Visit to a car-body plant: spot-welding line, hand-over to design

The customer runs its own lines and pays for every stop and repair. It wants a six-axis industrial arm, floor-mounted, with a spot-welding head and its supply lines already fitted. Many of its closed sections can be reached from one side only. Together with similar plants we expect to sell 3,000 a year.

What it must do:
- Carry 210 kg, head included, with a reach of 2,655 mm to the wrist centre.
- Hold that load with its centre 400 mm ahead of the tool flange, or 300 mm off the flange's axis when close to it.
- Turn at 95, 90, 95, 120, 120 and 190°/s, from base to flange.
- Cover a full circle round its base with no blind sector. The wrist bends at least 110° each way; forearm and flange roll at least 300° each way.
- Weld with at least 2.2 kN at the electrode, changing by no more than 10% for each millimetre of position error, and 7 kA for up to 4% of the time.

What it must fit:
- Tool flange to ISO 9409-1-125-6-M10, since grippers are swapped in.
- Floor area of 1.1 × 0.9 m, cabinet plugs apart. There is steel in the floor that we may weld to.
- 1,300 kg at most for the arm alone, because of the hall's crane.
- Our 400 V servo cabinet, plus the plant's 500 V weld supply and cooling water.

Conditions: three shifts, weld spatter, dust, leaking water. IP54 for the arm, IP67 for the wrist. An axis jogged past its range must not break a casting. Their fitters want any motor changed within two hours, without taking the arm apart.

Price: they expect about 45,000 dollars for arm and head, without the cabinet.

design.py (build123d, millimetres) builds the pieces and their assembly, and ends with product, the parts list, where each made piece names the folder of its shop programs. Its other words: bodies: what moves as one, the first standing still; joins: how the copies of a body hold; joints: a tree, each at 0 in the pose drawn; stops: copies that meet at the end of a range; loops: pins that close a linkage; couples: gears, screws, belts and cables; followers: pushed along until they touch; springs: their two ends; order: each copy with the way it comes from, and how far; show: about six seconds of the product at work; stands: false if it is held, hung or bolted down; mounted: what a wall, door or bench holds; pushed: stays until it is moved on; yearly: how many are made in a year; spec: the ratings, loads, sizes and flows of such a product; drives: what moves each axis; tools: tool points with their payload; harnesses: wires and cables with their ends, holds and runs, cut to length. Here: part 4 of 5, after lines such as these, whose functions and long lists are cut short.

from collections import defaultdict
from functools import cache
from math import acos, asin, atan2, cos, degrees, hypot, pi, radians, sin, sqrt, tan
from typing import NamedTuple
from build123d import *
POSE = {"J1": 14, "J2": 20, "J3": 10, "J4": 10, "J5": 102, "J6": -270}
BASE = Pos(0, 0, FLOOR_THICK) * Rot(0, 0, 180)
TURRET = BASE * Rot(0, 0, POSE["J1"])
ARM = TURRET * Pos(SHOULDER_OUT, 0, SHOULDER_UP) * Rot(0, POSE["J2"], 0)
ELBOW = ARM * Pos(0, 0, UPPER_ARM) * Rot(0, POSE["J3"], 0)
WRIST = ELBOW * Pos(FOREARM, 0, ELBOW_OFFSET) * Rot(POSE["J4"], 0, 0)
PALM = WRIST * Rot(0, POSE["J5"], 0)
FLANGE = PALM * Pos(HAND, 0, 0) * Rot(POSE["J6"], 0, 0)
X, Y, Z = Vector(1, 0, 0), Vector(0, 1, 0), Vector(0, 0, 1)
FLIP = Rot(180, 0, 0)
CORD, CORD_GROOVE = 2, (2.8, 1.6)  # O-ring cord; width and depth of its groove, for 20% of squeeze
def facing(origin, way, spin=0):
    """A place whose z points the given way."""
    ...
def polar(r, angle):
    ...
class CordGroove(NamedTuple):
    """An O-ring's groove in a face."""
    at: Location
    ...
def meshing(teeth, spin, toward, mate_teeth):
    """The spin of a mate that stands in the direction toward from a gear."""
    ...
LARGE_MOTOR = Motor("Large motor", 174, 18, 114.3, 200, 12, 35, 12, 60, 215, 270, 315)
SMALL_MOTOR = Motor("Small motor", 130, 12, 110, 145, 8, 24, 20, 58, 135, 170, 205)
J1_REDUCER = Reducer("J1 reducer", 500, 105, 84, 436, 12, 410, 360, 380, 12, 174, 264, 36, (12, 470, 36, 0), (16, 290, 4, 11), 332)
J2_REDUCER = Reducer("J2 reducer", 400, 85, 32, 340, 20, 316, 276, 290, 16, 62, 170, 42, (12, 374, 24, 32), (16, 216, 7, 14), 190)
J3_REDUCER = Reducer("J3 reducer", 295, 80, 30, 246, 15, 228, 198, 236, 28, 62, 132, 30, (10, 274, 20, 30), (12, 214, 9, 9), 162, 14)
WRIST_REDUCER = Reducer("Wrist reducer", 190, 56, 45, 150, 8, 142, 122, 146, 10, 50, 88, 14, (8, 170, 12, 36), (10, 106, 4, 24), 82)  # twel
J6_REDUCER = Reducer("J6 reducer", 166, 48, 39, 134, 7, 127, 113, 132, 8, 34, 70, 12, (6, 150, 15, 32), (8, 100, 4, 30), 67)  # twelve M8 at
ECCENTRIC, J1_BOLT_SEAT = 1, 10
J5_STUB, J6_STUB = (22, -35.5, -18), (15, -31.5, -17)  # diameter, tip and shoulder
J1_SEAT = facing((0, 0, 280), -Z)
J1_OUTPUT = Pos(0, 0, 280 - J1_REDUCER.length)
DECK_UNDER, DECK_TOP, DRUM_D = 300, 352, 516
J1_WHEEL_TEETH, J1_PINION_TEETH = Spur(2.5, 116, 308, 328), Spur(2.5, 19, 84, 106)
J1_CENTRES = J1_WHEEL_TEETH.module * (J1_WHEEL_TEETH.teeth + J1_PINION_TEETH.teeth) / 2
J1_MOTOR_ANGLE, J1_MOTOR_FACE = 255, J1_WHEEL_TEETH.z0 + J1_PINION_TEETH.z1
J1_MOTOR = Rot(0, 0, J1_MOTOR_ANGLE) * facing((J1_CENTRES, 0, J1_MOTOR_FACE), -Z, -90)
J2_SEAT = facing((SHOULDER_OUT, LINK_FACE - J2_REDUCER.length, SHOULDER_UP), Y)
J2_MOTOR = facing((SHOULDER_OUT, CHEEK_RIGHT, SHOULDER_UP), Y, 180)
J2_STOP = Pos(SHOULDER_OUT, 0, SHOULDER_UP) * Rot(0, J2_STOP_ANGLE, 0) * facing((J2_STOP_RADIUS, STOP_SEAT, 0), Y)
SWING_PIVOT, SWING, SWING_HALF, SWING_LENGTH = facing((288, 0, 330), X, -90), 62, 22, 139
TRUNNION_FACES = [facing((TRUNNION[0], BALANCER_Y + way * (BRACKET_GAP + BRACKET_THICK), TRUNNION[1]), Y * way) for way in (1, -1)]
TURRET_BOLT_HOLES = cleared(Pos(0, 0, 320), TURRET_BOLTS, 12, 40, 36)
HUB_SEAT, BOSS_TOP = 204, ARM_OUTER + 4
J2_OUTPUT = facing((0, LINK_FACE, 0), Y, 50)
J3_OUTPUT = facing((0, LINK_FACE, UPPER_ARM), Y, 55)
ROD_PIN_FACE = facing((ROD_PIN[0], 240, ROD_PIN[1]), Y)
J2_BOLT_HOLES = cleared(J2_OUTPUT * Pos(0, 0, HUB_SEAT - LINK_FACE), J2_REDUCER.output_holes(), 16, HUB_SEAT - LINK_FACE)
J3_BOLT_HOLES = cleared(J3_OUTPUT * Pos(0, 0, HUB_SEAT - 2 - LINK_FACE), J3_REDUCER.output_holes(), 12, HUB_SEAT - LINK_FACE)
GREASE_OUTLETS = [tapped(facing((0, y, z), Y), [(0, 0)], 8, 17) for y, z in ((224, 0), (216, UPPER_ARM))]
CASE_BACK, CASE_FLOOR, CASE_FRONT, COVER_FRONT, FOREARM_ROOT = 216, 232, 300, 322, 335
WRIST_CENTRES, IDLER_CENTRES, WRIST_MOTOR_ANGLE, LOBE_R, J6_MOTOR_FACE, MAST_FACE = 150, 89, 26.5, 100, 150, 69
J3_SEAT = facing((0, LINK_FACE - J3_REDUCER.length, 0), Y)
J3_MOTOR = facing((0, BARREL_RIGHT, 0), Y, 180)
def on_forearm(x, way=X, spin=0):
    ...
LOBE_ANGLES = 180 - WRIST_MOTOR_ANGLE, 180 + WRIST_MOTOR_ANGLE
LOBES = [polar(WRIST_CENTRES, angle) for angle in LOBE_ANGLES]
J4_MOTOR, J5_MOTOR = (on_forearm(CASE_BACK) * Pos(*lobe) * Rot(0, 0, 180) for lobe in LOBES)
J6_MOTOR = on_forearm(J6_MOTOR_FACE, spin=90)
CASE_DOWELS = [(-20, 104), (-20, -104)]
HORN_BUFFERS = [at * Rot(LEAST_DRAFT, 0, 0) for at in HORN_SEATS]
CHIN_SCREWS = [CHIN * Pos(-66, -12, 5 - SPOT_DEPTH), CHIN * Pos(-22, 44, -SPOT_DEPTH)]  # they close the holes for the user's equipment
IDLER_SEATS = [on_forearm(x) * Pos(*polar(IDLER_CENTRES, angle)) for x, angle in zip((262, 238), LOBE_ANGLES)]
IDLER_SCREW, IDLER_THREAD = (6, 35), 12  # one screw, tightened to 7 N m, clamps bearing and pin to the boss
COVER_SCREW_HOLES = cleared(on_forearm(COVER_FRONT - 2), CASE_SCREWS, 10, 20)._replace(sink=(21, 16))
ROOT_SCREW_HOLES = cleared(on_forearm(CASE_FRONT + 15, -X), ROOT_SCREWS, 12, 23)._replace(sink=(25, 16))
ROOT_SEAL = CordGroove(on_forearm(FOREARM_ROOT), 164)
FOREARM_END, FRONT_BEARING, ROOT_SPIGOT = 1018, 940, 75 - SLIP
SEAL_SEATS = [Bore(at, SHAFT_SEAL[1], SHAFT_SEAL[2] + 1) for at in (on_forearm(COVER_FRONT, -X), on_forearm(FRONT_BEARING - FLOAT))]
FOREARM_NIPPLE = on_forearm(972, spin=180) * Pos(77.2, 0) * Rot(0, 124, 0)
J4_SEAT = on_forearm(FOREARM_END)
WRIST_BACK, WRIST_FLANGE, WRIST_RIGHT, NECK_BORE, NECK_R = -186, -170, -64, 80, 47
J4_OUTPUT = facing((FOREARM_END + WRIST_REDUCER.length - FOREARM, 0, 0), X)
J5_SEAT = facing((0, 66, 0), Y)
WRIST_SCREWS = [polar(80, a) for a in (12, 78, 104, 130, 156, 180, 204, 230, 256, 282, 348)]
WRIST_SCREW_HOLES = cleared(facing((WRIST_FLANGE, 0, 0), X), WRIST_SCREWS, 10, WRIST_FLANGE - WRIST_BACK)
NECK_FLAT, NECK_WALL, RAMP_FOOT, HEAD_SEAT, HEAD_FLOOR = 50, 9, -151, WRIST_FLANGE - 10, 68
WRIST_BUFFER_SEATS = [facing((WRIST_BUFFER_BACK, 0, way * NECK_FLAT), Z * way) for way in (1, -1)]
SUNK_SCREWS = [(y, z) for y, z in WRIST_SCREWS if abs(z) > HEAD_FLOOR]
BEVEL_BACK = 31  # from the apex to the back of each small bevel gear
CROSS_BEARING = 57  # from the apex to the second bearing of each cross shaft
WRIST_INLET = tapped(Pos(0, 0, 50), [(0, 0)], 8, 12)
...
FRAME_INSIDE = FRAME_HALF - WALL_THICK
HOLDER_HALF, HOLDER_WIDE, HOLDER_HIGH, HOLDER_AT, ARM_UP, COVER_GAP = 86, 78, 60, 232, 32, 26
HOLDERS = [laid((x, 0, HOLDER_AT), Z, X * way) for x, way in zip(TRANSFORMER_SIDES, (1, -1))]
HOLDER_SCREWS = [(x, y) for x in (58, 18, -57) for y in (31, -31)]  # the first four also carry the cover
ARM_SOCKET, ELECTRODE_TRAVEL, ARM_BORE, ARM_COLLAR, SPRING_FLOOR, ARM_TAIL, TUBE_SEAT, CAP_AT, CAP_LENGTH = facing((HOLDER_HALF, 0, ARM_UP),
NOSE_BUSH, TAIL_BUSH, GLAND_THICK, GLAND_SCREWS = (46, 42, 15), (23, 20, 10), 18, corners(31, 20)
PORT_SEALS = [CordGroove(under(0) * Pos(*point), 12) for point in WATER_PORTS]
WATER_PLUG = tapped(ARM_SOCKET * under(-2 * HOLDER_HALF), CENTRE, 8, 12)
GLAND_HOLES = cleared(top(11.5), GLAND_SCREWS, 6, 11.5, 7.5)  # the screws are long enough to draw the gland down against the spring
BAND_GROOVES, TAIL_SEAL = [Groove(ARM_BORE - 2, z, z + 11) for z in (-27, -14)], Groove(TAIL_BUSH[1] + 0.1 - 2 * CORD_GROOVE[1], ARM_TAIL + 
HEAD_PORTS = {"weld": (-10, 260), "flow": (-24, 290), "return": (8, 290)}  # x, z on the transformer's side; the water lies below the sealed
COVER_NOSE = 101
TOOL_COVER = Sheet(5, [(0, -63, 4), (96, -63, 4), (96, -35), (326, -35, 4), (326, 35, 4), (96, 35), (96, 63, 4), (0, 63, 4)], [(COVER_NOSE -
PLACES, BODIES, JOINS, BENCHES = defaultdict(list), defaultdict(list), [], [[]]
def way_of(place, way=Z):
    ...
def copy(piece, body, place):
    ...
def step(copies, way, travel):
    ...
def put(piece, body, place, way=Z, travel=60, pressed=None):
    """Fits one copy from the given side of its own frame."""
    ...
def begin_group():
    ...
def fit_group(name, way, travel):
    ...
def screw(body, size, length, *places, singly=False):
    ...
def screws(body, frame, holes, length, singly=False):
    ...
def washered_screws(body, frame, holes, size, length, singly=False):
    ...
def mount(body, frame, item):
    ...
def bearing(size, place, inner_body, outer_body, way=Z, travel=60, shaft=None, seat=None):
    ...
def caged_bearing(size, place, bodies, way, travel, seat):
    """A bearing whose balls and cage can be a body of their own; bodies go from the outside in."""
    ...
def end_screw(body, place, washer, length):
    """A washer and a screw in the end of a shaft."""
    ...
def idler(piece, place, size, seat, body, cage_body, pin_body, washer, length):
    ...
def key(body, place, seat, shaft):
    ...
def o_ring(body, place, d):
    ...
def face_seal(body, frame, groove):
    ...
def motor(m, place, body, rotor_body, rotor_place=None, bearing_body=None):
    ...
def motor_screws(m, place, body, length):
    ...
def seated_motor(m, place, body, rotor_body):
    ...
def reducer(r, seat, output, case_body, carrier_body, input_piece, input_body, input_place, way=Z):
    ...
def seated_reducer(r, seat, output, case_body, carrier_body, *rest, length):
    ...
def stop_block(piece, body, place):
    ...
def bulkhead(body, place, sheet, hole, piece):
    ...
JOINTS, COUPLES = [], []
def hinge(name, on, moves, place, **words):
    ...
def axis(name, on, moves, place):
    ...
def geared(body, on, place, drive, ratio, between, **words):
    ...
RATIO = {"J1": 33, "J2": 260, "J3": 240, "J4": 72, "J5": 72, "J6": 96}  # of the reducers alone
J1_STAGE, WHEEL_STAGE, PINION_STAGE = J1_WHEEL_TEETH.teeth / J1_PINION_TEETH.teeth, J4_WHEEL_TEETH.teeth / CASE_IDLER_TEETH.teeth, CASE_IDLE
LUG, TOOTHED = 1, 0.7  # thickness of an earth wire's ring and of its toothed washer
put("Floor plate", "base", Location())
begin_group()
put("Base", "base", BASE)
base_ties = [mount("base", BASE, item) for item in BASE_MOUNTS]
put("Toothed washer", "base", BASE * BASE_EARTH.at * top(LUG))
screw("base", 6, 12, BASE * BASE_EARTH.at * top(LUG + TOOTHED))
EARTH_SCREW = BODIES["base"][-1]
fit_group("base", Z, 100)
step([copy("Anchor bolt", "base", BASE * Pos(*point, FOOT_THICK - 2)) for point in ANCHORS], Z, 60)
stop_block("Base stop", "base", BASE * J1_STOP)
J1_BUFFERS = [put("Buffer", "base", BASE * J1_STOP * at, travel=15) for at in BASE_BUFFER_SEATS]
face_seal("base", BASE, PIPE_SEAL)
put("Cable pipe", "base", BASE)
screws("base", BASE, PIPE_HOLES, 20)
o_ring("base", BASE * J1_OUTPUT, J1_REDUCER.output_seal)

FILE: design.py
j1_pair = reducer(J1_REDUCER, TURRET * J1_SEAT, BASE * J1_OUTPUT * FLIP, "turret", "base", "J1 reducer input", "J1 centre gear", TURRET * J1_SEAT, -Z)
screw("base", 16, 120, *(BASE * J1_SEAT * Pos(*point) * under(J1_BOLT_SEAT) for point in J1_REDUCER.output_holes()))
put("Centre gear", "J1 centre gear", TURRET)
screws("J1 centre gear", TURRET, SUN_HOLES, 25)
bearing("6820", TURRET * top(315), "base", "J1 centre gear", shaft="Cable pipe-1", seat="Centre gear-1")
put(f"O-ring {J1_REDUCER.seal:.0f}", "turret", TURRET * J1_SEAT * top(CORD_GROOVE[1] / 2), -Z, 100)
put("Turret", "turret", TURRET, travel=120)
screws("turret", TURRET, TURRET_BOLT_HOLES, 60)
put("Lip seal 100", "turret", TURRET * top(DECK_TOP - 10), pressed="Turret-1")
put("Pipe liner", "base", BASE, travel=230, pressed="Cable pipe-1")
j1_rotor = TURRET * Pos(*polar(J1_CENTRES, J1_MOTOR_ANGLE)) * Rot(0, 0, meshing(J1_WHEEL_TEETH.teeth, 0, J1_MOTOR_ANGLE, J1_PINION_TEETH.teeth)) * under(J1_MOTOR_FACE)
o_ring("turret", TURRET * J1_MOTOR * FLIP, LARGE_MOTOR.seal)
begin_group()
MOTORS = {"J1": motor(LARGE_MOTOR, TURRET * J1_MOTOR, "turret", "J1 rotor", j1_rotor)}
put("J1 pinion", "J1 rotor", j1_rotor)
screw("J1 rotor", 8, 35, j1_rotor * top(J1_PINION_SEAT))
fit_group("J1 motor", Z, 130)
motor_screws(LARGE_MOTOR, TURRET * J1_MOTOR, "turret", 35)
axis("J1", "base", "turret", TURRET * J1_OUTPUT)
geared("J1 centre gear", "turret", TURRET * top(318), "J1", -RATIO["J1"], j1_pair, unit=True)
geared("J1 rotor", "turret", j1_rotor, "J1 centre gear", J1_STAGE, ["J1 pinion-1", "Centre gear-1"])
put("Swing stop", "swing stop", TURRET * SWING_PIVOT * top(1))
put("Shoulder screw", "turret", TURRET * SWING_PIVOT * top(34), travel=80)
hinge("swing stop", "turret", "swing stop", TURRET * SWING_PIVOT * top(17), range=[-SWING, SWING])

# J2 and upper arm
j2_pair = seated_reducer(J2_REDUCER, TURRET * J2_SEAT, ARM * J2_OUTPUT, "turret", "upper arm", "J2 reducer input", "J2 rotor", TURRET * J2_SEAT * Rot(0, 0, 180), length=50)
MOTORS["J2"] = seated_motor(LARGE_MOTOR, TURRET * J2_MOTOR, "turret", "J2 rotor")
screw("J2 rotor", 8, 30, TURRET * J2_MOTOR * top(LARGE_MOTOR.tip + 9))
turret_ties = [mount("turret", TURRET, item) for item in TURRET_MOUNTS]
stop_block("Stop block", "turret", TURRET * J2_STOP)
for at in BUFFER_SEATS:
    put("Buffer", "turret", TURRET * J2_STOP * at)
    BENCHES[-1][-1]["path"] = [way_of(TURRET * J2_STOP * at) * 14, way_of(TURRET, Y) * 80]
put("Upper arm", "upper arm", ARM, Y, 100)
screws("upper arm", ARM, J2_BOLT_HOLES, 120)
axis("J2", "turret", "upper arm", ARM * J2_OUTPUT)
geared("J2 rotor", "turret", TURRET * J2_MOTOR, "J2", RATIO["J2"], j2_pair, unit=True)

# Balancer. It is closed in a press; a jack screw holds its rod out until the pins are in, and a plug then takes the screw's place.
ROD = CAN * top(ROD_OUT)
EYE = ROD * laid((0, -EYE_WIDTH / 2, 0), Z, Y)
begin_group()
put("Balancer rod", "balancer rod", ROD)
put("Piston", "balancer rod", ROD * top(PISTON_FACE), -Z, 80)
put("Piston nut", "balancer rod", ROD * under(PISTON_FACE))
SPRINGS = {put(piece, "balancer", ROD * top(PISTON_FACE - spring.sunk - GROUND_END), travel=600): spring for piece, spring in (("Inner spring", INNER_SPRING), ("Outer spring", OUTER_SPRING))}
begin_group()
put("Balancer lid", "balancer", CAN)
for place in (under(GUIDE_START), top(GUIDE_END - WIPER)):
    put("Guide bush", "balancer", CAN * place, travel=100, pressed="Balancer lid-1")
put("Wiper", "balancer", CAN * under(GUIDE_END), -Z, pressed="Balancer lid-1")
put("Grease nipple", "balancer", CAN * LID_NIPPLE, travel=12)
fit_group("balancer lid", way_of(CAN), 200)
put("Balancer can", "balancer", CAN, -Z, 600)
screws("balancer", CAN, LID_SCREW_HOLES, 60)
put("Rod eye", "balancer rod", EYE, X)
put("Set screw", "balancer rod", EYE * EYE_LOCK.at * top(-1), travel=12)
for place in (EYE * top(EYE_WIDTH), EYE * FLIP):
    put("Pivot bush", "balancer rod", place, pressed="Rod eye-1")
for place in CAN_BOSSES:
    put("Trunnion bush", "balancer", CAN * place, pressed="Balancer can-1")
fit_group("balancer", way_of(TURRET, Vector(-0.3, 0, 1).normalized()), 400)
for piece, body, place in [("Trunnion pin", "turret", TURRET * at) for at in TRUNNION_FACES] + [("Rod pin", "upper arm", ARM * ROD_PIN_FACE)]:
    put(piece, body, place, travel=140)
    screws(body, place, PIVOT_HOLES, 16)
put("Jack plug", "balancer", CAN * JACK_HOLE.at, travel=25)
hinge("balancer swing", "turret", "balancer", CAN * facing((0, 0, 0), Y))
JOINTS.append({"name": "balancer stroke", "type": "slide", "on": "balancer", "moves": "balancer rod", "at": (CAN * top(CAN_FRONT)).position, "axis": way_of(CAN)})

# Elbow, with J3 and the idlers of J4 and J5
idler_spins = [meshing(J4_WHEEL_TEETH.teeth, POSE["J4"], angle, CASE_IDLER_TEETH.teeth) for angle in LOBE_ANGLES]
lobe_idlers = [ELBOW * seat * Rot(0, 0, spin) for seat, spin in zip(IDLER_SEATS, idler_spins)]
lobe_rotors = [ELBOW * on_forearm(CASE_BACK) * Pos(*lobe) * Rot(0, 0, meshing(CASE_IDLER_TEETH.teeth, spin, angle, PINION_TEETH.teeth)) for lobe, spin, angle in zip(LOBES, idler_spins, LOBE_ANGLES)]
SHAFTS = ELBOW * on_forearm(0, spin=POSE["J4"])
begin_group()
put("Elbow housing", "forearm", ELBOW)
j3_pair = seated_reducer(J3_REDUCER, ELBOW * J3_SEAT, ARM * J3_OUTPUT, "forearm", "upper arm", "J3 reducer input", "J3 rotor", ELBOW * J3_SEAT * Rot(0, 0, 180), length=60)
MOTORS["J3"] = seated_motor(LARGE_MOTOR, ELBOW * J3_MOTOR, "forearm", "J3 rotor")
screw("J3 rotor", 8, 30, ELBOW * J3_MOTOR * top(LARGE_MOTOR.tip + 9))
elbow_ties = [mount("forearm", ELBOW, item) for item in ELBOW_MOUNTS]
for at in HORN_BUFFERS:
    put("Buffer", "forearm", ELBOW * at, travel=15)
screw("forearm", 8, 16, *(ELBOW * at for at in CHIN_SCREWS))
IDLERS = {}
for name, place, cage_body in zip(("J4", "J5"), lobe_idlers, ("J4 idler", "J5 idler cage")):
    put("Case idler pin", "forearm", place, pressed="Elbow housing-1")
    IDLERS[name] = idler("Case idler", place, "6302", CASE_IDLER_SEAT, f"{name} idler", cage_body, "forearm", 22, IDLER_SCREW[1])
for point in CASE_DOWELS:
    put("Dowel", "forearm", ELBOW * on_forearm(CASE_FRONT - 10) * Pos(*point), pressed="Elbow housing-1")
fit_group("elbow", way_of(ARM, -Y), 100)
screws("upper arm", ARM, J3_BOLT_HOLES, 110)
axis("J3", "upper arm", "forearm", ARM * J3_OUTPUT)
geared("J3 rotor", "forearm", ELBOW * J3_MOTOR, "J3", -RATIO["J3"], j3_pair, unit=True)

# Forearm, J4 and the three concentric shafts
BACKWARD = WRIST * facing((0, 0, 0), -X)
begin_group()
put("Gear cover", "forearm", ELBOW)
rear_ring, _ = bearing("6009", SHAFTS * top(306), "outer shaft", "forearm")
put("Outer shaft", "outer shaft", SHAFTS, travel=80, pressed=rear_ring)
face_seal("forearm", ELBOW, ROOT_SEAL)
begin_group()
put("Forearm", "forearm", ELBOW)
for seat in SEAL_SEATS:
    put("Lip seal 48", "forearm", ELBOW * seat.at * under(-1), -Z, 100, "Forearm-1")
fit_group("sealed forearm", way_of(SHAFTS), 700)
washered_screws("forearm", ELBOW, ROOT_SCREW_HOLES, 12, 45)
bearing("6009", SHAFTS * top(FRONT_BEARING), "outer shaft", "forearm", travel=100, shaft="Outer shaft-1")  # the outer ring floats in its H7 bore
for seat in OUTER_SHAFT.cuts:
    key("outer shaft", SHAFTS, seat, "Outer shaft-1")
BENCHES[-1][-1]["path"] = [way_of(SHAFTS, X) * 6, way_of(SHAFTS) * 70]
put("J4 wheel", "outer shaft", SHAFTS, -Z, pressed="Outer shaft-1")
j4_pair = seated_reducer(WRIST_REDUCER, ELBOW * J4_SEAT, WRIST * J4_OUTPUT, "forearm", "wrist", "J4 reducer input", "outer shaft", SHAFTS * top(FOREARM_END), length=50)
begin_group()
key("middle shaft", SHAFTS, MIDDLE_SHAFT.cuts[1], put("Middle shaft", "middle shaft", SHAFTS))
fit_group("middle shaft", way_of(SHAFTS), 900)
bearing("6006", SHAFTS * top(258), "middle shaft", "outer shaft", -Z, 70, "Middle shaft-1", "J4 wheel-1")
key("middle shaft", SHAFTS, MIDDLE_SHAFT.cuts[0], "Middle shaft-1")
put("J5 wheel", "middle shaft", SHAFTS, -Z, pressed="Middle shaft-1")
JOINS.append([put("Circlip", "middle shaft", SHAFTS * top(233), -Z), "Middle shaft-1", "snap"])
begin_group()
put("Inner shaft", "J6 rotor and inner shaft", SHAFTS)
bearing("6702", SHAFTS * top(STEADIES[1]), "J6 rotor and inner shaft", "middle shaft", travel=280, shaft="Inner shaft-1")  # both outer rings float in the middle shaft's reamed bores
fit_group("inner shaft", way_of(SHAFTS), 1000)
bearing("6702", SHAFTS * under(STEADIES[0]), "J6 rotor and inner shaft", "middle shaft", travel=280, shaft="Inner shaft-1")
begin_group()
put("Wrist adapter", "wrist", BACKWARD)
put(f"O-ring {NECK_BORE + 4 - CORD}", "wrist", BACKWARD * top((NECK_SEAL.z0 + NECK_SEAL.z1) / 2), -Z, 120)
bearing("7008", BACKWARD * top(70), "middle shaft", "wrist", -Z, shaft="J5 bevel pinion-1", seat="Wrist adapter-1")
put("Inner spacer", "middle shaft", BACKWARD, travel=140)
bearing("7008", BACKWARD * top(105), "middle shaft", "wrist", travel=120, shaft="J5 bevel pinion-1", seat="Wrist adapter-1")
put("Shim 40", "middle shaft", BACKWARD * under(70))
put("J5 bevel pinion", "middle shaft", BACKWARD, -Z, 80)
put("Lock nut", "middle shaft", BACKWARD * top(120), travel=100)
for z in (40, BEVEL_BACK):
    caged_bearing("7002", BACKWARD * top(z), ("middle shaft", "inner shaft cages", "J6 rotor and inner shaft"), -Z, 40, "J5 bevel pinion-1")
put("Stub shaft", "J6 rotor and inner shaft", BACKWARD, travel=220)
put("Shim 15", "J6 rotor and inner shaft", BACKWARD * under(BEVEL_BACK))
key("J6 rotor and inner shaft", BACKWARD, STUB_SHAFT.cuts[0], "Stub shaft-1")
put("Bevel gear", "J6 rotor and inner shaft", BACKWARD, -Z)
end_screw("J6 rotor and inner shaft", BACKWARD * under(SMALL_FRONT), 20, 12)
fit_group("wrist drive", way_of(SHAFTS), 160)
screws("wrist", BACKWARD, ADAPTER_HOLES, 25)
fit_group("forearm", way_of(SHAFTS), 120)  # the gear cover lies on anaerobic flange sealant, which is no piece
washered_screws("forearm", ELBOW, COVER_SCREW_HOLES, 10, 55, singly=True)
mount("forearm", ELBOW, FOREARM_MOUNT)
BENCHES[-1].append({"put": [copy("Forearm strap", "forearm", ELBOW * on_forearm(390, spin=-20))], "in_place": "tied"})
JOINS.append(["Forearm strap-1", "Forearm-1", "tie"])
PINIONS = {}
for name, at, body, rotor, pinion in (("J5", J5_MOTOR, "J5 rotor", lobe_rotors[1], top(20)), ("J4", J4_MOTOR, "J4 rotor", lobe_rotors[0], under(64)),
                                      ("J6", J6_MOTOR, "J6 rotor and inner shaft", SHAFTS * top(J6_MOTOR_FACE), None)):
    o_ring("forearm", ELBOW * at * FLIP, SMALL_MOTOR.seal)
    begin_group()
    MOTORS[name] = motor(SMALL_MOTOR, ELBOW * at, "forearm", body, rotor, "J5 motor bearings" if name == "J5" else None)
    if name == "J6":
        put("Coupling", body, SHAFTS)
        put("Set screw", body, SHAFTS * COUPLING_LOCK.at, travel=12)
    else:
        PINIONS[name] = put("Motor pinion", body, rotor * pinion, way_of(pinion), 80)
        end_screw(body, rotor * top(64), 32, 30)
    fit_group(f"{name} motor", way_of(SHAFTS, -Z), 90)
    motor_screws(SMALL_MOTOR, ELBOW * at, "forearm", 25)
axis("J4", "forearm", "wrist", WRIST * J4_OUTPUT)
geared("outer shaft", "forearm", SHAFTS * top(COVER_FRONT), "J4", RATIO["J4"], j4_pair, unit=True)
geared("J4 idler", "forearm", lobe_idlers[0] * top(10), "outer shaft", -WHEEL_STAGE, [IDLERS["J4"], "J4 wheel-1"])
geared("J4 rotor", "forearm", lobe_rotors[0], "J4 idler", -PINION_STAGE, [PINIONS["J4"], IDLERS["J4"]])

# Wrist housing and J5
FIRST_SPIN = 180 / SMALL_MITRE.teeth + POSE["J5"]
IDLER_SPIN = meshing(WRIST_TEETH.teeth, FIRST_SPIN, 0, IDLER_TEETH.teeth)
SECOND_SPIN = meshing(IDLER_TEETH.teeth, IDLER_SPIN, 0, WRIST_TEETH.teeth)
FIRST, IDLER, SECOND = (PALM * facing((x, 0, 0), -Y, spin) for x, spin in ((0, FIRST_SPIN), (CROSS_SHAFT / 2, IDLER_SPIN), (CROSS_SHAFT, SECOND_SPIN)))
J5_INPUT = WRIST * facing((0, 0, 0), Y, 180 / LARGE_MITRE.teeth)
J6_INPUT = PALM * facing((CROSS_SHAFT, 0, 0), X, 180 / SMALL_MITRE.teeth - SECOND_SPIN)


def cross_shaft(body, housing_body, housing, place):
    """A bevel shaft in its two bearings; the spacer takes the end screw's pull past the balls."""
    bearing("6002", place * top(BEVEL_BACK), body, housing_body, -Z, 120, seat=housing)
    put("Cross spacer", body, place)
    bearing("6002", place * top(CROSS_BEARING), body, housing_body, seat=housing)
    put("Shim 15", body, place * under(BEVEL_BACK), travel=120)
    shaft = put("Bevel shaft", body, place, -Z, 180)
    key(body, place, BEVEL_SHAFT.cuts[0], shaft)
    BENCHES[-1][-1]["path"] = [way_of(place, X) * 4, way_of(place) * 40]


def reducer_with_bevel(name, r, seat, output, bodies, stub, gear, place, front, washer, length):
    """A wrist reducer, with the bevel gear that is screwed to its input on the bench."""
    o_ring(bodies[0], seat, r.seal)
    begin_group()
    shaft = place * top((seat.position - place.position).length)
    pair = reducer(r, seat, output, *bodies, f"{name} reducer input", f"{name} input", shaft)
    put(f"Shim {stub[0]}", f"{name} input", shaft * under(stub[2]))
    put(gear, f"{name} input", place, -Z)
    end_screw(f"{name} input", place * under(front), washer, 12)
    fit_group(f"{name} reducer", way_of(seat), 80)
    face_seal(bodies[1], Location(), CordGroove(output, r.output_seal))
    screw(bodies[0], r.case_screws[0], length, *(seat * Pos(*point, r.case_screws[3]) for point in r.case_holes()))
    return pair


begin_group()
put("Wrist housing", "wrist", WRIST)
for at in WRIST_BUFFER_SEATS:  # two-part polyurethane adhesive, on the bare milled flat
    JOINS.append([put("Wrist buffer", "wrist", WRIST * at), "Wrist housing-1", "glue"])
cross_shaft("first cross shaft", "wrist", "Wrist housing-1", FIRST)
put("Lip seal 24", "wrist", FIRST * top(HUB_START), pressed="Wrist housing-1")
fit_group("wrist housing", way_of(SHAFTS), 200)
screws("wrist", WRIST, WRIST_SCREW_HOLES._replace(at=facing((HEAD_SEAT, 0, 0), X), points=SUNK_SCREWS), 30, singly=True)
screws("wrist", WRIST, WRIST_SCREW_HOLES._replace(points=[point for point in WRIST_SCREWS[1:-1] if point not in SUNK_SCREWS]), 40, singly=True)
RAIL = WRIST * WRIST_SCREW_HOLES.at
RING = RAIL * HOSE_RAIL.place(*RING_SCREWS[0]) * laid((25, 0, HOSE_RAIL.t + 42), -Y, X)
begin_group()
put("Hose rail", "wrist", RAIL)
put("Hose ring", "wrist", RING, -Y)
screw("wrist", 6, 14, *(RAIL * HOSE_RAIL.place(*point) * FLIP for point in RING_SCREWS))
fit_group("hose rail", way_of(RAIL, X), 60)
screw("wrist", 10, 40, *(RAIL * Pos(*point, HOSE_RAIL.t) for point in RAIL_SCREWS))
j5_pair = reducer_with_bevel("J5", WRIST_REDUCER, WRIST * J5_SEAT, PALM * J5_OUTPUT, ("wrist", "hand"), J5_STUB, "J5 bevel wheel", J5_INPUT, 30, 30, 50)

# Hand and J6
begin_group()
put("Hand housing", "hand", PALM)
begin_group()
put("Cartridge", "hand", PALM * facing((CROSS_SHAFT, 0, 0), -Y))
cross_shaft("second cross shaft", "hand", "Cartridge-1", SECOND)
fit_group("cartridge", way_of(SECOND), 110)
screws("hand", PLACES["Cartridge"][0], CARTRIDGE_HOLES, 12)
put("Idler pin", "hand", IDLER, pressed="Hand housing-1")
for point in BRIDGE_DOWELS:
    put("Dowel", "hand", PALM * BRIDGE_FACE * Pos(*point, -10), pressed="Hand housing-1")
fit_group("hand", way_of(PALM, -Y), 40)
BENCHES[-1][-1]["path"] = [way_of(PALM, -Y) * 36, way_of(PALM, X) * 250]
put("Side plate", "hand", PALM, Y)
screws("hand", PALM, PLATE_HUB_HOLES, 25)
screws("hand", PALM, PLATE_BRIDGE_HOLES, 30)
put("Lip seal 45", "hand", FIRST * under(-CHEEK_INNER - 1), -Z, pressed="Hand housing-1")
bearing("6909", FIRST * top(-CHEEK_INNER), "wrist", "hand", shaft="Wrist housing-1", seat="Hand housing-1")
for body, place in (("first cross shaft", FIRST), ("second cross shaft", SECOND)):
    put("Wrist gear", body, place)
    end_screw(body, place * top(100), 20, 12)
IDLERS["J6"] = idler("Idler gear", IDLER, "6002C3", 88.5, "J6 idler", "J6 idler", "hand", 20, 12)
mount("hand", PALM, Mount("Cheek cover", CHEEK_COVER, facing((0, CHEEK_RIM, 0), -Y), 6, len(CHEEK_SCREWS)))  # on anaerobic flange sealant, which is no piece
FACE = FLANGE * facing((0, 0, 0), X)
j6_pair = reducer_with_bevel("J6", J6_REDUCER, PALM * J6_SEAT, FACE * top(-FLANGE_THICK), ("hand", "flange"), J6_STUB, "Bevel gear", J6_INPUT, SMALL_FRONT, 20, 45)
begin_group()
put("Tool flange", "flange", FACE * top(-FLANGE_THICK))
put("Dowel", "flange", FACE * Pos(*TOOL_DOWEL[0], -10), pressed="Tool flange-1")  # on the bench, so that no force passes the reducer
fit_group("tool flange", way_of(FACE), 60)
screws("flange", FACE * top(-FLANGE_THICK), FLANGE_HOLES, 20)
put("Seal cap 35", "flange", FACE * top(0.5 - FLANGE_THICK), pressed="Tool flange-1")

axis("J5", "wrist", "hand", PALM * J5_OUTPUT)
axis("J6", "hand", "flange", FACE * top(-FLANGE_THICK))
geared("J5 input", "wrist", J5_INPUT * top(66), "J5", RATIO["J5"], j5_pair, unit=True)
geared("middle shaft", "wrist", BACKWARD * top(95), "J5 input", -1, ["J5 bevel pinion-1", "J5 bevel wheel-1"])
geared("J5 idler cage", "forearm", lobe_idlers[1] * top(10), "J4", -WHEEL_STAGE, [IDLERS["J5"], "J5 wheel-1"])
geared("J5 idler", "J5 idler cage", lobe_idlers[1] * top(10), "middle shaft", WHEEL_STAGE, [IDLERS["J5"], "J5 wheel-1"])
geared("J5 motor bearings", "forearm", lobe_rotors[1], "J5 idler cage", -PINION_STAGE, [PINIONS["J5"], IDLERS["J5"]])
geared("J5 rotor", "J5 motor bearings", lobe_rotors[1], "J5 idler", -PINION_STAGE, [PINIONS["J5"], IDLERS["J5"]])
geared("J6 input", "hand", J6_INPUT * top(48), "J6", RATIO["J6"], j6_pair, unit=True)
geared("second cross shaft", "hand", SECOND * top(50), "J6 input", -1, ["Bevel shaft-2", "Bevel gear-2"])
geared("J6 idler", "hand", IDLER * top(93), "second cross shaft", -WRIST_TEETH.teeth / IDLER_TEETH.teeth, [IDLERS["J6"], "Wrist gear-2"])
geared("first cross shaft", "hand", FIRST * top(50), "J6 idler", -IDLER_TEETH.teeth / WRIST_TEETH.teeth, ["Wrist gear-1", IDLERS["J6"]])
geared("inner shaft cages", "wrist", BACKWARD * top(40), "J5", 1, ["Bevel gear-1", "Bevel shaft-1"])
geared("J6 rotor and inner shaft", "inner shaft cages", BACKWARD * top(40), "first cross shaft", -1, ["Bevel gear-1", "Bevel shaft-1"])

# An inlet and an outlet for each grease chamber; connector panel and cable brackets
for body, frame, inlets, outlets in (("turret", TURRET, TURRET_NIPPLES + [at * PIVOT_NIPPLE for at in TRUNNION_FACES], [J1_OUTLET]), ("upper arm", ARM, [ROD_PIN_FACE * PIVOT_NIPPLE], GREASE_OUTLETS),
                                     ("forearm", ELBOW, ELBOW_NIPPLES + [FOREARM_NIPPLE], [CASE_OUTLET]), ("wrist", BACKWARD, [], [J4_OUTLET]), ("wrist", WRIST, [WRIST_INLET.at], []),
                                     ("hand", PALM, [HAND_NIPPLE], [J5_OUTLET, HAND_PORTS[1]])):
    for at in inlets:
        put("Grease nipple", body, frame * at, travel=12)
    for outlet in outlets:
        put("Grease plug", body, frame * outlet.at * top(-0.5), travel=12)
PANEL = BASE * PANEL_AT
SOCKET_AT = {name: PANEL * CONNECTOR_PANEL.place(PANEL_WING + x, y) for name, (x, y, *_) in {**PANEL_SOCKETS, **BLOCK_SOCKETS}.items()}
SOCKET_PIECES = {"weld": "Weld socket", "tool": "Tool socket", "flow": "Water union", "return": "Water union"}
BATTERY_AT = PANEL * CONNECTOR_PANEL.place(PANEL_WING + 297, 82)
put("Dress mast", "forearm", ELBOW * MAST_AT, travel=20)
begin_group()
put("Junction plate", "forearm", ELBOW * JUNCTION_AT)
JUNCTION = {name: ELBOW * JUNCTION_AT * JUNCTION_PLATE.place(*point) for name, point in JUNCTION_SOCKETS.items()}
JUNCTION_BULKHEADS = {name: bulkhead("forearm", place, JUNCTION_PLATE, 24, SOCKET_PIECES[name]) for name, place in JUNCTION.items()}
fit_group("junction", way_of(ELBOW, Y), 100)
screw("forearm", 8, 30, *(ELBOW * JUNCTION_AT * Pos(-x, z, JUNCTION_PLATE.t) for x, z in MAST_SCREWS))
for item in ARM_STRIPS:
    mount("upper arm", ARM, item)
screw("upper arm", 8, 16, ARM * facing((SPARE_BOSSES[2][0], BOSS_TOP, SPARE_BOSSES[2][1]), Y))
BEFORE_WIRING = BODIES["upper arm"][-1]  # the harnesses are laid and tied here, while the base and the arm's channel are open
arm_ties = [mount("upper arm", ARM, item) for item in ARM_MOUNTS]
begin_group()
put("Connector panel", "base", PANEL)
PANEL_BULKHEADS = {name: bulkhead("base", SOCKET_AT[name], CONNECTOR_PANEL, PANEL_SOCKETS[name][2], piece) for name, piece in SOCKET_PIECES.items()}
for name in BLOCK_SOCKETS:
    put(f"{name.capitalize()} socket", "base", SOCKET_AT[name] * top(CONNECTOR_PANEL.t))
    screw("base", 4, 12, *(SOCKET_AT[name] * Pos(*point, CONNECTOR_PANEL.t + 4) for point in SOCKET_SCREWS))
    step([copy("Socket nut", "base", SOCKET_AT[name] * Pos(*point) * FLIP) for point in SOCKET_SCREWS], way_of(BASE, X), 10)
screw("base", 6, 20, SOCKET_AT["earth"] * top(3))
EARTH_STUD = BODIES["base"][-1]
for piece, z in (("Earth nut", 0), ("Toothed washer", 5.2 + 3 * LUG), ("Earth nut", 5.2 + 3 * LUG + TOOTHED)):
    put(piece, "base", SOCKET_AT["earth"] * under(-z))
put("Battery box", "base", BATTERY_AT * top(3))
screw("base", 6, 12, *(PANEL * CONNECTOR_PANEL.place(*point) * FLIP for point in BATTERY_SCREWS))
fit_group("connector panel", way_of(BASE, -X), 100)
for pair in (PANEL_HOLES[:2], PANEL_HOLES[2:]):
    screw("base", 6, 16, *(PANEL * CONNECTOR_PANEL.place(*point) * top(3) for point in pair))
GUIDE = PALM * PLATE_FACE
put("Guide plate", "hand", GUIDE)
for point in GUIDE_POSTS:
    put("Guide post", "hand", GUIDE * Pos(*point, 3))
put("Guide bar", "hand", GUIDE * top(3 + POST_HEIGHT) * Rot(0, 0, -20) * GUIDE_BAR.place(0).inverse(), way_of(GUIDE_BAR.place(0)))
screw("hand", 8, 95, *(GUIDE * Pos(*point, 6 + POST_HEIGHT) for point in GUIDE_POSTS))

# Welding head
TOOL = FACE * Rot(0, 0, -90)
BACK = TOOL * top(NECK)
put("Tool adapter", "flange", FACE)
screws("flange", FACE, TOOL_HOLES, 30)
begin_group()
put("Back plate", "flange", BACK)
for way in (1, -1):
    wall = TOOL * laid((0, way * FRAME_INSIDE, FRAME_START), Z, Y * way)
    put("Frame wall", "flange", wall)
screw("flange", 8, 35, *(BACK * Pos(*point) * FLIP for point in WALL_SCREWS))
tool_tie = mount("flange", BACK, TOOL_MOUNT)
for point in SENSORS:
    put("Sensor", "flange", BACK * Pos(*point) * FLIP)
screw("flange", 6, 30, *(BACK * Pos(*point, BACK_THICK) for point in SENSORS))
SIGNAL_BOX = BACK * facing((FRAME_DEEP, 40, 10), X)
put("Signal box", "flange", SIGNAL_BOX)
screw("flange", 6, 40, SIGNAL_BOX * top(30))
fit_group("tool frame", way_of(TOOL), 80)
screws("flange", BACK, NECK_HOLES, 30)
put("Transformer", "flange", TOOL * top(FRAME_START), travel=260)
screw("flange", 8, 35, *(BACK * Pos(*point) * FLIP for point in TRANSFORMER_SCREWS), singly=True)
put("Front plate", "flange", TOOL * top(FRONT_PLATE_AT) * Rot(0, 0, 90))
for way, wall in zip((1, -1), PLACES["Frame wall"]):
    screws("flange", wall, FRONT_HOLES, 25)
    put("Frame rail", "flange", TOOL * laid((60 - 10 * way, way * FRAME_INSIDE, FRAME_START + 135), Z, X * way), Z * way)
    screw("flange", 6, 30, *(wall * Pos(x, 60 * way, WALL_THICK) for x in (90, 180)))
HEAD_SPRINGS, HEAD_STOPS = [], []
for at, body, spring, tip, plain in zip(HOLDERS, ("electrode", "shoe"), ("Weld spring", "Shoe spring"), ("Electrode cap", "Earth shoe"), (HOLDER_SCREWS[4:], HOLDER_SCREWS)):
    holder_at, mouth = TOOL * at, TOOL * at * ARM_SOCKET
    begin_group()
    holder = put("Electrode holder", "flange", holder_at)
    put("Tail bush", "flange", mouth * top(SPRING_FLOOR - TAIL_BUSH[2]), travel=120, pressed=holder)
    put("Cooling tube", "flange", mouth * top(TUBE_SEAT), travel=160, pressed=holder)
    put("Water plug", "flange", holder_at * WATER_PLUG.at * top(-0.5), travel=12)
    coil = put(spring, "flange", mouth * top(SPRING_FLOOR), travel=240)
    begin_group()
    arm = put("Electrode arm", body, mouth)
    put("O-ring 18", body, mouth * top((TAIL_SEAL.z0 + TAIL_SEAL.z1) / 2), -Z, 20)
    for groove, way in zip(BAND_GROOVES, (-Z, Z)):
        put("Contact band", body, mouth * top(groove.z0), way, 160)
    fit_group(f"{body} arm", way_of(mouth), 260)
    gland = put("Electrode gland", "flange", mouth, travel=150)
    screws("flange", mouth, GLAND_HOLES, 30)
    put("Nose bush", "flange", mouth * top(GLAND_THICK - NOSE_BUSH[2]), travel=150, pressed=gland)
    put(tip, body, mouth * top(CAP_AT), pressed=arm)
    for groove in PORT_SEALS:
        face_seal("flange", holder_at, groove)
    fit_group(body, way_of(holder_at), 60)
    screw("flange", 6, 70, *(holder_at * Pos(*point, HOLDER_HIGH) for point in plain))
    JOINTS.append({"name": body, "type": "slide", "on": "flange", "moves": body, "at": mouth.position, "axis": way_of(mouth), "range": [-ELECTRODE_TRAVEL, 0]})
    HEAD_SPRINGS.append({"copy": coil, "from": ["flange", (mouth * top(SPRING_FLOOR)).position], "to": [body, (mouth * top(ARM_COLLAR)).position]})
    HEAD_STOPS += [{"joint": body, "at": end, "between": [arm, other]} for end, other in ((0, gland), (-ELECTRODE_TRAVEL, holder))]
COVER_SEAT = TOOL * HOLDERS[0] * top(HOLDER_HIGH)
for point in HOLDER_SCREWS[:4]:
    put("Spacer", "flange", COVER_SEAT * Pos(*point))
put("Tool cover", "flange", COVER_SEAT * Pos(COVER_NOSE, 0, COVER_GAP) * Rot(0, 0, 180))
screw("flange", 6, 100, *(COVER_SEAT * Pos(*point, COVER_GAP + TOOL_COVER.t) for point in HOLDER_SCREWS[:4]))


# ---------------------------------------------------------------- Wiring
def led(frame, *points):
    return [(frame * Pos(*point)).position for point in points]


def tie(name, sheet, index, off, way=1):
    """A tie through a bracket's pair of holes; the bundle's middle lies off above its top or, if negative, under it."""
    (piece, number), (x, y, angle) = name.rsplit("-", 1), sheet.ties[index]
    place = PLACES[piece][int(number) - 1] * sheet.place(x, y) * Rot(0, 0, angle) * top(off + sheet.t * (off > 0))
    return {"tie": name, "at": place.position, "along": way_of(place, X * way)}


def end(piece, by, place, **words):
    return {"on": piece, "by": by, "at": place.position, "out": way_of(place), **words}


def covered(cover, *via):
    return {"via": list(via), "cover": cover}


def cable(kind, d, start, finish, cores=(), start_pin=1, finish_pin=1):
    return {"kind": kind, "d": d, "from": start, "to": finish, "cores": [[net, str(start_pin + k), str(finish_pin + k), colour, amps] for k, (net, colour, amps) in enumerate(cores)]}


#   Power socket: a servo amplifier for each motor, 3 x 400 V, against 337 V of back EMF at J2's 3900 rpm. The large ones take 10 A rated, 21 A at stall and 70 A peak,
#     the small ones 5.5, 8 and 35 A. Only J2 and J3 stand under load for long, on 21 and 18 A. The cabinet holds the breakers and the amplifiers' overload trips.
#     Each motor has four sheathed single cores, one of them its earth; one more wire earths the panel, and from there the base.
#   Signal socket: for each encoder 5 V, 0.3 A and a serial pair to the axis board; for each brake 90 V DC, 0.4 A from the brake relay.
#     The encoders' twisted pairs stay screened up to their contacts. Each screen has a contact at both ends, and is earthed at the panel's stud.
#     Both channels of the stop circuit drop the amplifiers' contactors and that relay, so the brakes close.
#   Battery box: 6 V on a pair of pins for each encoder, which keeps its count while the cabinet is off or unplugged.
#   Weld socket: 500 V, 90 A at 5% duty (20 A in effect) from the weld timer and its 25 A breaker to the transformer; two unions carry the cooling water.
#   Tool socket: 24 V, 0.2 A and two inputs for the head's sensors.
MOTOR_CABLES, PANEL_WIRES, MOTOR_ENDS = [], [], {}
for k, (name, m, frame, at, leaves) in enumerate((
        ("J1", LARGE_MOTOR, TURRET, J1_MOTOR, -Y), ("J2", LARGE_MOTOR, TURRET, J2_MOTOR, -Z), ("J3", LARGE_MOTOR, ELBOW, J3_MOTOR, Z),
        ("J4", SMALL_MOTOR, ELBOW, J4_MOTOR, X), ("J5", SMALL_MOTOR, ELBOW, J5_MOTOR, X), ("J6", SMALL_MOTOR, ELBOW, J6_MOTOR, (-X - Y).normalized()))):
    amps, section, across = {"J1": (10, 4, 5.7), "J2": (21, 6, 6.5), "J3": (18, 4, 5.7)}.get(name, (5.5, 2.5, 4.9))
    MOTOR_ENDS[f"{name} power"] = end(MOTORS[name]["stator"], "M23 6", frame * at * m.power_socket(), exit=way_of(frame, leaves), amps=30, mm2=6, keyed=f"insert coded {name}")
    MOTOR_ENDS[f"{name} encoder"] = end(MOTORS[name]["encoder"], "M17 7", frame * at * m.encoder_socket(), keyed=f"insert coded {name}")
    power = [("U", "brown", amps), ("V", "black", amps), ("W", "grey", amps), ("PE", "green-yellow", 0)]
    brake = [("BK+", "white", 0.4), ("BK-", "blue", 0.4)]
    signal = [("5V", "red", 0.3), ("0V", "blue", 0.3), ("SD+", "green", 0.02), ("SD-", "yellow", 0.02), ("6V", "pink", 0.001), ("0VB", "grey", 0.001)]
    named = lambda cores: [(f"{name} {net}", *rest) for net, *rest in cores]
    MOTOR_CABLES += [cable(f"1x{section} torsion robot cable", across, "power", f"{name} power", [core], 4 * k + n, n) for n, core in enumerate(named(power), 1)]
    MOTOR_CABLES += [cable("2x0.75 torsion robot cable", 6, "signal", f"{name} power", named(brake), 12 * k + 11, 5),
                     cable("6x0.34 screened twisted-pair torsion robot cable", 6.5, "signal", f"{name} encoder", named(signal) + [("Screen", "bare", 0)], 12 * k + 1)]
    PANEL_WIRES += [[net, f"battery.{2 * k + n}", f"signal.{12 * k + 4 + n}", f"0.34 mm2 {colour}", load] for n, (net, colour, load) in enumerate(named(signal[4:]), 1)]
    PANEL_WIRES += [["Screen>PE", f"signal.{12 * k + 7}", "screens.1", "0.5 mm2 black"]]


def services(start, finish):
    weld = [("L1", "brown", 20), ("L2", "blue", 20), ("PE", "green-yellow", 0)]
    sensors = [("24V", "brown", 0.2), ("IN1", "white", 0.02), ("0V", "blue", 0.2), ("IN2", "black", 0.02)]
    lines = (("4x0.5 screened torsion robot cable", 6.3, "tool", sensors), ("green rubber hose", 15, "flow", ()), ("black rubber hose", 15, "return", ()))
    return ([cable("1x4 torsion robot cable", 5.7, f"{start} weld", f"{finish} weld", [core], n, n) for n, core in enumerate(weld, 1)]
            + [cable(kind, d, f"{start} {name}", f"{finish} {name}", cores) for kind, d, name, cores in lines])


def bulkhead_ends(prefix, places, sockets, mouth):
    plugs = {"weld": "M23 3", "tool": "M23 4", "flow": "fitting", "return": "fitting"}
    return {f"{prefix} {name}": end(sockets[name], by, places[name] * mouth) for name, by in plugs.items()}


NUT_SIDE, JUNCTION_NUT_SIDE, JUNCTION_FLANGE_SIDE = under(CONNECTOR_PANEL.t - 22), under(JUNCTION_PLATE.t - 22), top(JUNCTION_PLATE.t + 22)
FRAME_BACK = under(CONNECTOR_PANEL.t - 14)
SLEEVE, SLIM_SLEEVE, CHANNEL_SLEEVE, HOSE_SLEEVE, SLEEVED, BARE = "grey sleeve 56", "grey sleeve 46", "grey sleeve 38", "brown sleeve 50", 29, 17
MOTOR_HARNESS = {
    "name": "Motors",
    "after": BEFORE_WIRING,
    "ends": {"power": end("Power socket-1", "heavy-duty 25", SOCKET_AT["power"] * FRAME_BACK, drawn="Power socket-1", amps=40, mm2=6),
             "signal": end("Signal socket-1", "heavy-duty 72", SOCKET_AT["signal"] * FRAME_BACK, drawn="Signal socket-1", amps=10),
             "earth": end(EARTH_STUD, "ring M6", SOCKET_AT["earth"] * facing((0, 0, -5.2), -Y), row=way_of(BASE, X)),
             "battery": end("Battery box-1", "Micro-Fit 2x6", BATTERY_AT * under(3)),
             "screens": end(EARTH_STUD, "ring M6", SOCKET_AT["earth"] * facing((0, 0, -5.2 - 2 * LUG), -Y), row=way_of(BASE, X)), **MOTOR_ENDS},

    "holds": {"base": tie(base_ties[0], TIE_STUB, 0, -23),
              "crown": tie(turret_ties[4], CROWN_POST, 1, 23, -1),
              "waist": tie(turret_ties[1], TIE_POST, 1, -20, -1),
              "waist right": tie(turret_ties[3], TIE_POST, 2, -15),
              "guard": tie(turret_ties[0], CABLE_GUARD, 0, -SLEEVED),
              "shoulder": tie(arm_ties[1], CABLE_CLAMP, 0, -SLEEVED),
              "elbow": tie(arm_ties[2], CABLE_CLAMP, 1, -SLEEVED),
              "case": tie(elbow_ties[0], TIE_POST, 2, SLEEVED),
              "chin": tie(elbow_ties[4], TIE_ANGLE, 0, 24, -1),
              "motors": tie(elbow_ties[1], TIE_POST, 0, 24, -1)},
    "runs": [covered("ties", "power", 325, *led(BASE, (-330, 125, 90)), "base"), covered("ties", "signal", 315, *led(BASE, (-335, 20, 45)), "base"),  # with slack to draw the panel off
             covered("ties", "battery", 380, *led(BASE, (-410, -120, 60), (-415, -20, 100)), "signal"), ["earth", 130, "power"], ["screens", 130, "signal"],
             # Both bundles stand untied on J1's axis for 620, in loose braids: 300 degrees a metre at most, where the thickest of these cables bears 309.
             # The two water hoses bear 133, and roll loose over their whole run.
             covered("braid", "base", 1480, *led(BASE, (-90, 130, 75), (10, 210, 60), (135, 190, 50), (195, 95, 42), (110, 22, 42), (5, 14, 120), (-10, 12, 220)), *led(TURRET, (-15, 4, 400)), "crown"),
             covered("ties", "crown", 630, *led(TURRET, (-40, -20, 800), (-95, -42, 820), (-165, -72, 745), (-185, -85, 560)), "waist"),
             covered("ties", "crown", 500, *led(TURRET, (-5, -28, 792), (28, -75, 795), (60, -95, 700), (72, -98, 560)), "waist right"),
             covered("ties", "waist", 620, *led(TURRET, (-180, 130, 390), (-140, 230, 378), (-50, 292, 378), (50, 300, 395)), "guard"),
             covered(SLEEVE, "guard", 460, *led(TURRET, (205, 325, 560), (255, 312, 670)), "shoulder"),
             covered(CHANNEL_SLEEVE, "shoulder", 834, *led(ARM, (-11, 275, 290), (46, 210, 430), (50, 206, 560), (52, 208, 700)), "elbow"),
             covered(SLEEVE, "elbow", 690, *led(ARM, (24, 270, 1070), (75, 270, 1160), (205, 255, 1195)), "case"),
             covered(SLIM_SLEEVE, "case", 305, *led(ELBOW, (360, 195, 205), (370, 110, 150)), "chin", 450, *led(ELBOW, (365, -120, 80), (385, -230, 120), (350, -275, 205)), "motors"),
             covered("braid", "waist right", 440, *led(TURRET, (80, -240, 490), (65, -290, 540)), "J1 power"),
             ["waist right", 345, *led(TURRET, (125, -235, 545), (145, -225, 650)), "J1 encoder"],
             covered("braid", "waist right", 285, *led(TURRET, (130, -255, 520)), "J2 power"),
             ["waist right", 400, *led(TURRET, (100, -280, 500), (115, -370, 590)), "J2 encoder"],
             covered("braid", "motors", 555, *led(ELBOW, (80, -300, 215), (-90, -270, 170)), "J3 power"),
             ["motors", 650, *led(ELBOW, (80, -320, 210), (-120, -350, 150), (-195, -360, 70)), "J3 encoder"],
             covered("braid", "motors", 165, "J4 power"), ["motors", 315, *led(ELBOW, (140, -320, 260), (55, -320, 290)), "J4 encoder"],
             covered("braid", "motors", 165, "J5 power"), ["motors", 315, *led(ELBOW, (140, -320, 180), (55, -320, 160)), "J5 encoder"],
             covered("braid", "motors", 605, *led(ELBOW, (40, -275, 235), (-45, -200, 290), (-40, -90, 340)), "J6 power"),
             ["motors", 705, *led(ELBOW, (30, -285, 228), (-70, -220, 300), (-55, -80, 410)), "J6 encoder"]],
    "wires": [*PANEL_WIRES, ["PE", "power.25", "earth.1", "6 mm2 green-yellow"]],
    "cables": MOTOR_CABLES,
}
EARTH_BOND = {
    "name": "Earth bond",
    "after": BEFORE_WIRING,
    "ends": {"panel": end(EARTH_STUD, "ring M6", SOCKET_AT["earth"] * facing((0, 0, -5.2 - LUG), -Y), row=way_of(BASE, X)),
             "casting": end(EARTH_SCREW, "ring M6", BASE * BASE_EARTH.at * facing((0, 0, 0), -X), row=-Z)},
    "runs": [["panel", 290, "casting"]],
    "wires": [["PE", "panel.1", "casting.1", "6 mm2 green-yellow"]],
}
SUPPLY_HARNESS = {
    "name": "Tool supply",
    "after": BEFORE_WIRING,
    "ends": {**bulkhead_ends("panel", SOCKET_AT, PANEL_BULKHEADS, NUT_SIDE), **bulkhead_ends("junction", JUNCTION, JUNCTION_BULKHEADS, JUNCTION_FLANGE_SIDE)},
    "holds": {"base": tie(base_ties[1], TIE_STUB, 0, -BARE, -1),
              "crown": tie(turret_ties[4], CROWN_POST, 0, BARE, -1),
              "waist": tie(turret_ties[3], TIE_POST, 1, BARE),
              "bar": tie(turret_ties[2], TIE_BAR, 0, -SLEEVED),
              "shoulder": tie(arm_ties[1], CABLE_CLAMP, 1, -SLEEVED),
              "elbow": tie(arm_ties[2], CABLE_CLAMP, 2, -SLEEVED),
              "mast": tie("Dress mast-1", DRESS_MAST, 0, -SLEEVED)},
    "runs": [*[[f"panel {name}", length, "base"] for name, length in zip(JUNCTION, (250, 245, 310, 315))],
             covered("braid", "base", 1400, *led(BASE, (-95, -140, 65), (0, -222, 40), (115, -205, 28), (165, -115, 26), (100, -48, 38), (18, -20, 130)), *led(TURRET, (21, -10, 400)), "crown"),
             covered("ties", "crown", 575, *led(TURRET, (42, -28, 805), (75, -95, 808), (105, -122, 720), (115, -112, 540)), "waist"),
             covered("ties", "waist", 680, *led(TURRET, (140, -250, 420), (290, -215, 380), (385, -80, 340)), "bar"),
             covered(SLEEVE, "bar", 650, *led(TURRET, (400, 245, 335), (335, 290, 425), (312, 280, 530), (352, 275, 623)), "shoulder"),
             covered("ties", "shoulder", 850, *led(ARM, (100, 275, 378), (57, 305, 581), (-8, 310, 746)), "elbow"),
             covered(SLEEVE, "elbow", 1350, *led(ARM, (-130, 350, 1130), (-210, 310, 1290), (-300, 130, 1430), (-220, -30, 1500)), "mast"),  # longer, so that J3 can tip right over
             *[["mast", length, f"junction {name}"] for name, length in zip(JUNCTION, (148, 152, 217, 227))]],
    "cables": services("panel", "junction"),
}
TOOL_HARNESS = {
    "name": "Tool hose",
    "ends": {**bulkhead_ends("junction", JUNCTION, JUNCTION_BULKHEADS, JUNCTION_NUT_SIDE),
             "head tool": end("Signal box-1", "M12 4", TOOL * facing((85, 60, 100), Y)),
             "head weld": end("Transformer-1", "M23 3", TOOL * facing((HEAD_PORTS["weld"][0], 72, HEAD_PORTS["weld"][1]), Y), exit=way_of(TOOL, -Z)),
             **{f"head {name}": end("Transformer-1", "fitting", TOOL * facing((HEAD_PORTS[name][0], 64, HEAD_PORTS[name][1]), Y)) for name in ("flow", "return")}},
    "holds": {"post": tie(elbow_ties[2], TIE_POST, 0, 24),
              "loop": tie(elbow_ties[3], TIE_POST, 2, -24),
              "ring": {"by": "Hose ring-1", "at": RING.position, "along": way_of(WRIST, X)},
              "head": tie(tool_tie, TOOL_BRACKET, 0, -26)},
    "runs": [*[[f"junction {name}", length, "post"] for name, length in zip(JUNCTION, (122, 112, 189, 202))],
             covered(SLIM_SLEEVE, "post", 600, *led(ELBOW, (360, 5, 450), (370, -70, 570), (340, -190, 570)), "loop"),
             covered(SLIM_SLEEVE, "loop", 1550, *led(ELBOW, (345, -420, 390), (400, -510, 300), (500, -490, 220), (590, -370, 210), (655, -220, 260), (700, -100, 345), (740, 20, 385), (850, 125, 310)), "ring"),  # longer, for two turns of J4
             covered(HOSE_SLEEVE, "ring", 1480, *led(WRIST, (-150, 170, 60), (-50, 185, 85), (0, 185, 0)),
                     *led(TOOL, (185, 0, -100), (135, -55, -10), (50, -115, 30), (-65, -95, 35), (-115, 20, 35), (-75, 135, 45)), "head"),  # longer, for two turns of J6
             covered("braid", "head", 126, "head weld"), ["head", 200, "head flow"], ["head", 205, "head return"],
             ["head", 380, *led(TOOL, (-15, 185, 225), (65, 215, 200), (85, 175, 112)), "head tool"]],
    "cables": services("junction", "head"),
}
SENSOR_LEADS = [{
    "name": f"Sensor {k}",
    "ends": {"sensor": end(f"Sensor-{k}", "lead", TOOL * facing((x, y, NECK - 48), -Z)), "box": end("Signal box-1", "M8 3", TOOL * facing(socket, out), keyed=f"label {k}")},
    "runs": [["sensor", length, *led(TOOL, *via), "box"]],
    "cables": [cable("3x0.25 screened cable", 4, "sensor", "box", [("24V", "brown", 0.05), ("0V", "blue", 0.05), (f"IN{k}", "black", 0.02)])],
} for k, (x, y), socket, out, length, via in ((1, SENSORS[0], (85, 20, 92), -Y, 260, [(85, -35, 65), (70, 30, 40)]), (2, SENSORS[1], (85, 20, 112), -Y, 215, [(88, -70, 90), (75, -75, 45)]))]
HARNESSES = [MOTOR_HARNESS, EARTH_BOND, SUPPLY_HARNESS, TOOL_HARNESS, *SENSOR_LEADS]

# ---------------------------------------------------------------- Parts list
YELLOW, GREY, BLACK, PALE, BLUED = "#f2dc0c paint", "#4c4a42 paint", "#232224 paint", "#ddd6bc paint", "blackened steel"
IRON, ALLOY, GEAR_STEEL, C45, SHEET_STEEL, LIGHT = "ductile iron", "aluminium A356-T6", "case-hardening steel 16MnCr5", "steel C45", "steel DC01", "aluminium 6061-T6"
BRACKET_STEEL = "structural steel S355"  # each bracket bears 200 N at its tie with under 0.6 of yield
MADE = [
    (IRON, GREY, ["Base"]),
    (IRON, YELLOW, ["Turret", "Upper arm", "Balancer can", "Balancer lid", "Gear cover", "Forearm", "Wrist adapter", "Wrist housing", "Hand housing", "Side plate"]),
    (IRON, "cast iron", ["Cable pipe", "Piston"]),
    (ALLOY, YELLOW, ["Elbow housing"]),
    (GEAR_STEEL, "steel", ["Centre gear", "J1 pinion", "Motor pinion", "Case idler", "J4 wheel", "J5 wheel", "J5 bevel pinion", "J5 bevel wheel", "Bevel gear", "Bevel shaft", "Wrist gear", "Idler gear"]),
    ("alloy steel 42CrMo4", "steel", ["Outer shaft", "Middle shaft", "Inner shaft", "Stub shaft", "Coupling"]),
    ("alloy steel 42CrMo4", BLUED, ["Swing stop"]),
    (C45, "steel", ["Case idler pin", "Idler pin", "Cartridge", "Inner spacer", "Cross spacer"]),
    (C45, "chrome", ["Balancer rod"]),
    (C45, YELLOW, ["Rod eye"]),
    (C45, BLUED, ["Tool flange", "Trunnion pin", "Rod pin", "Stop block", "Base stop"]),
    ("phosphor bronze", "bronze", ["Guide bush", "Pivot bush", "Trunnion bush"]),
    ("acetal (POM)", "black plastic", ["Pipe liner"]),
    ("spring steel", BLUED, ["Outer spring", "Inner spring", "Weld spring", "Shoe spring"]),
    (SHEET_STEEL, GREY, ["Connector panel"]),
    (SHEET_STEEL, YELLOW, ["Arm cover", "Tie strip"]),
    (BRACKET_STEEL, YELLOW, ["Cable clamp", "Cable guard", "Tie angle", "Tie stub", "Tie post", "Crown post", "Tie bar", "Junction plate", "Dress mast", "Cheek cover"]),
    (BRACKET_STEEL, BLACK, ["Hose rail"]),
    ("mild steel S235", BLACK, ["Floor plate"]),
    (SHEET_STEEL, BLACK, ["Guide plate", "Guide bar"]),
    (BRACKET_STEEL, PALE, ["Tool cover", "Tool bracket"]),
    (LIGHT, BLACK, ["Guide post", "Tool adapter", "Front plate"]),
    (LIGHT, PALE, ["Back plate", "Frame wall", "Frame rail"]),
    ("brass C360", "brass", ["Electrode holder", "Electrode gland", "Electrode arm"]),
    ("copper", "copper", ["Earth shoe"]),
    ("rubber PU", "black rubber", ["Wrist buffer"]),  # 92 Shore A
]
PIECES = {name: {"folder": name.lower().replace(" ", "_"), "material": material, "finish": finish} for material, finish, names in MADE for name in names}
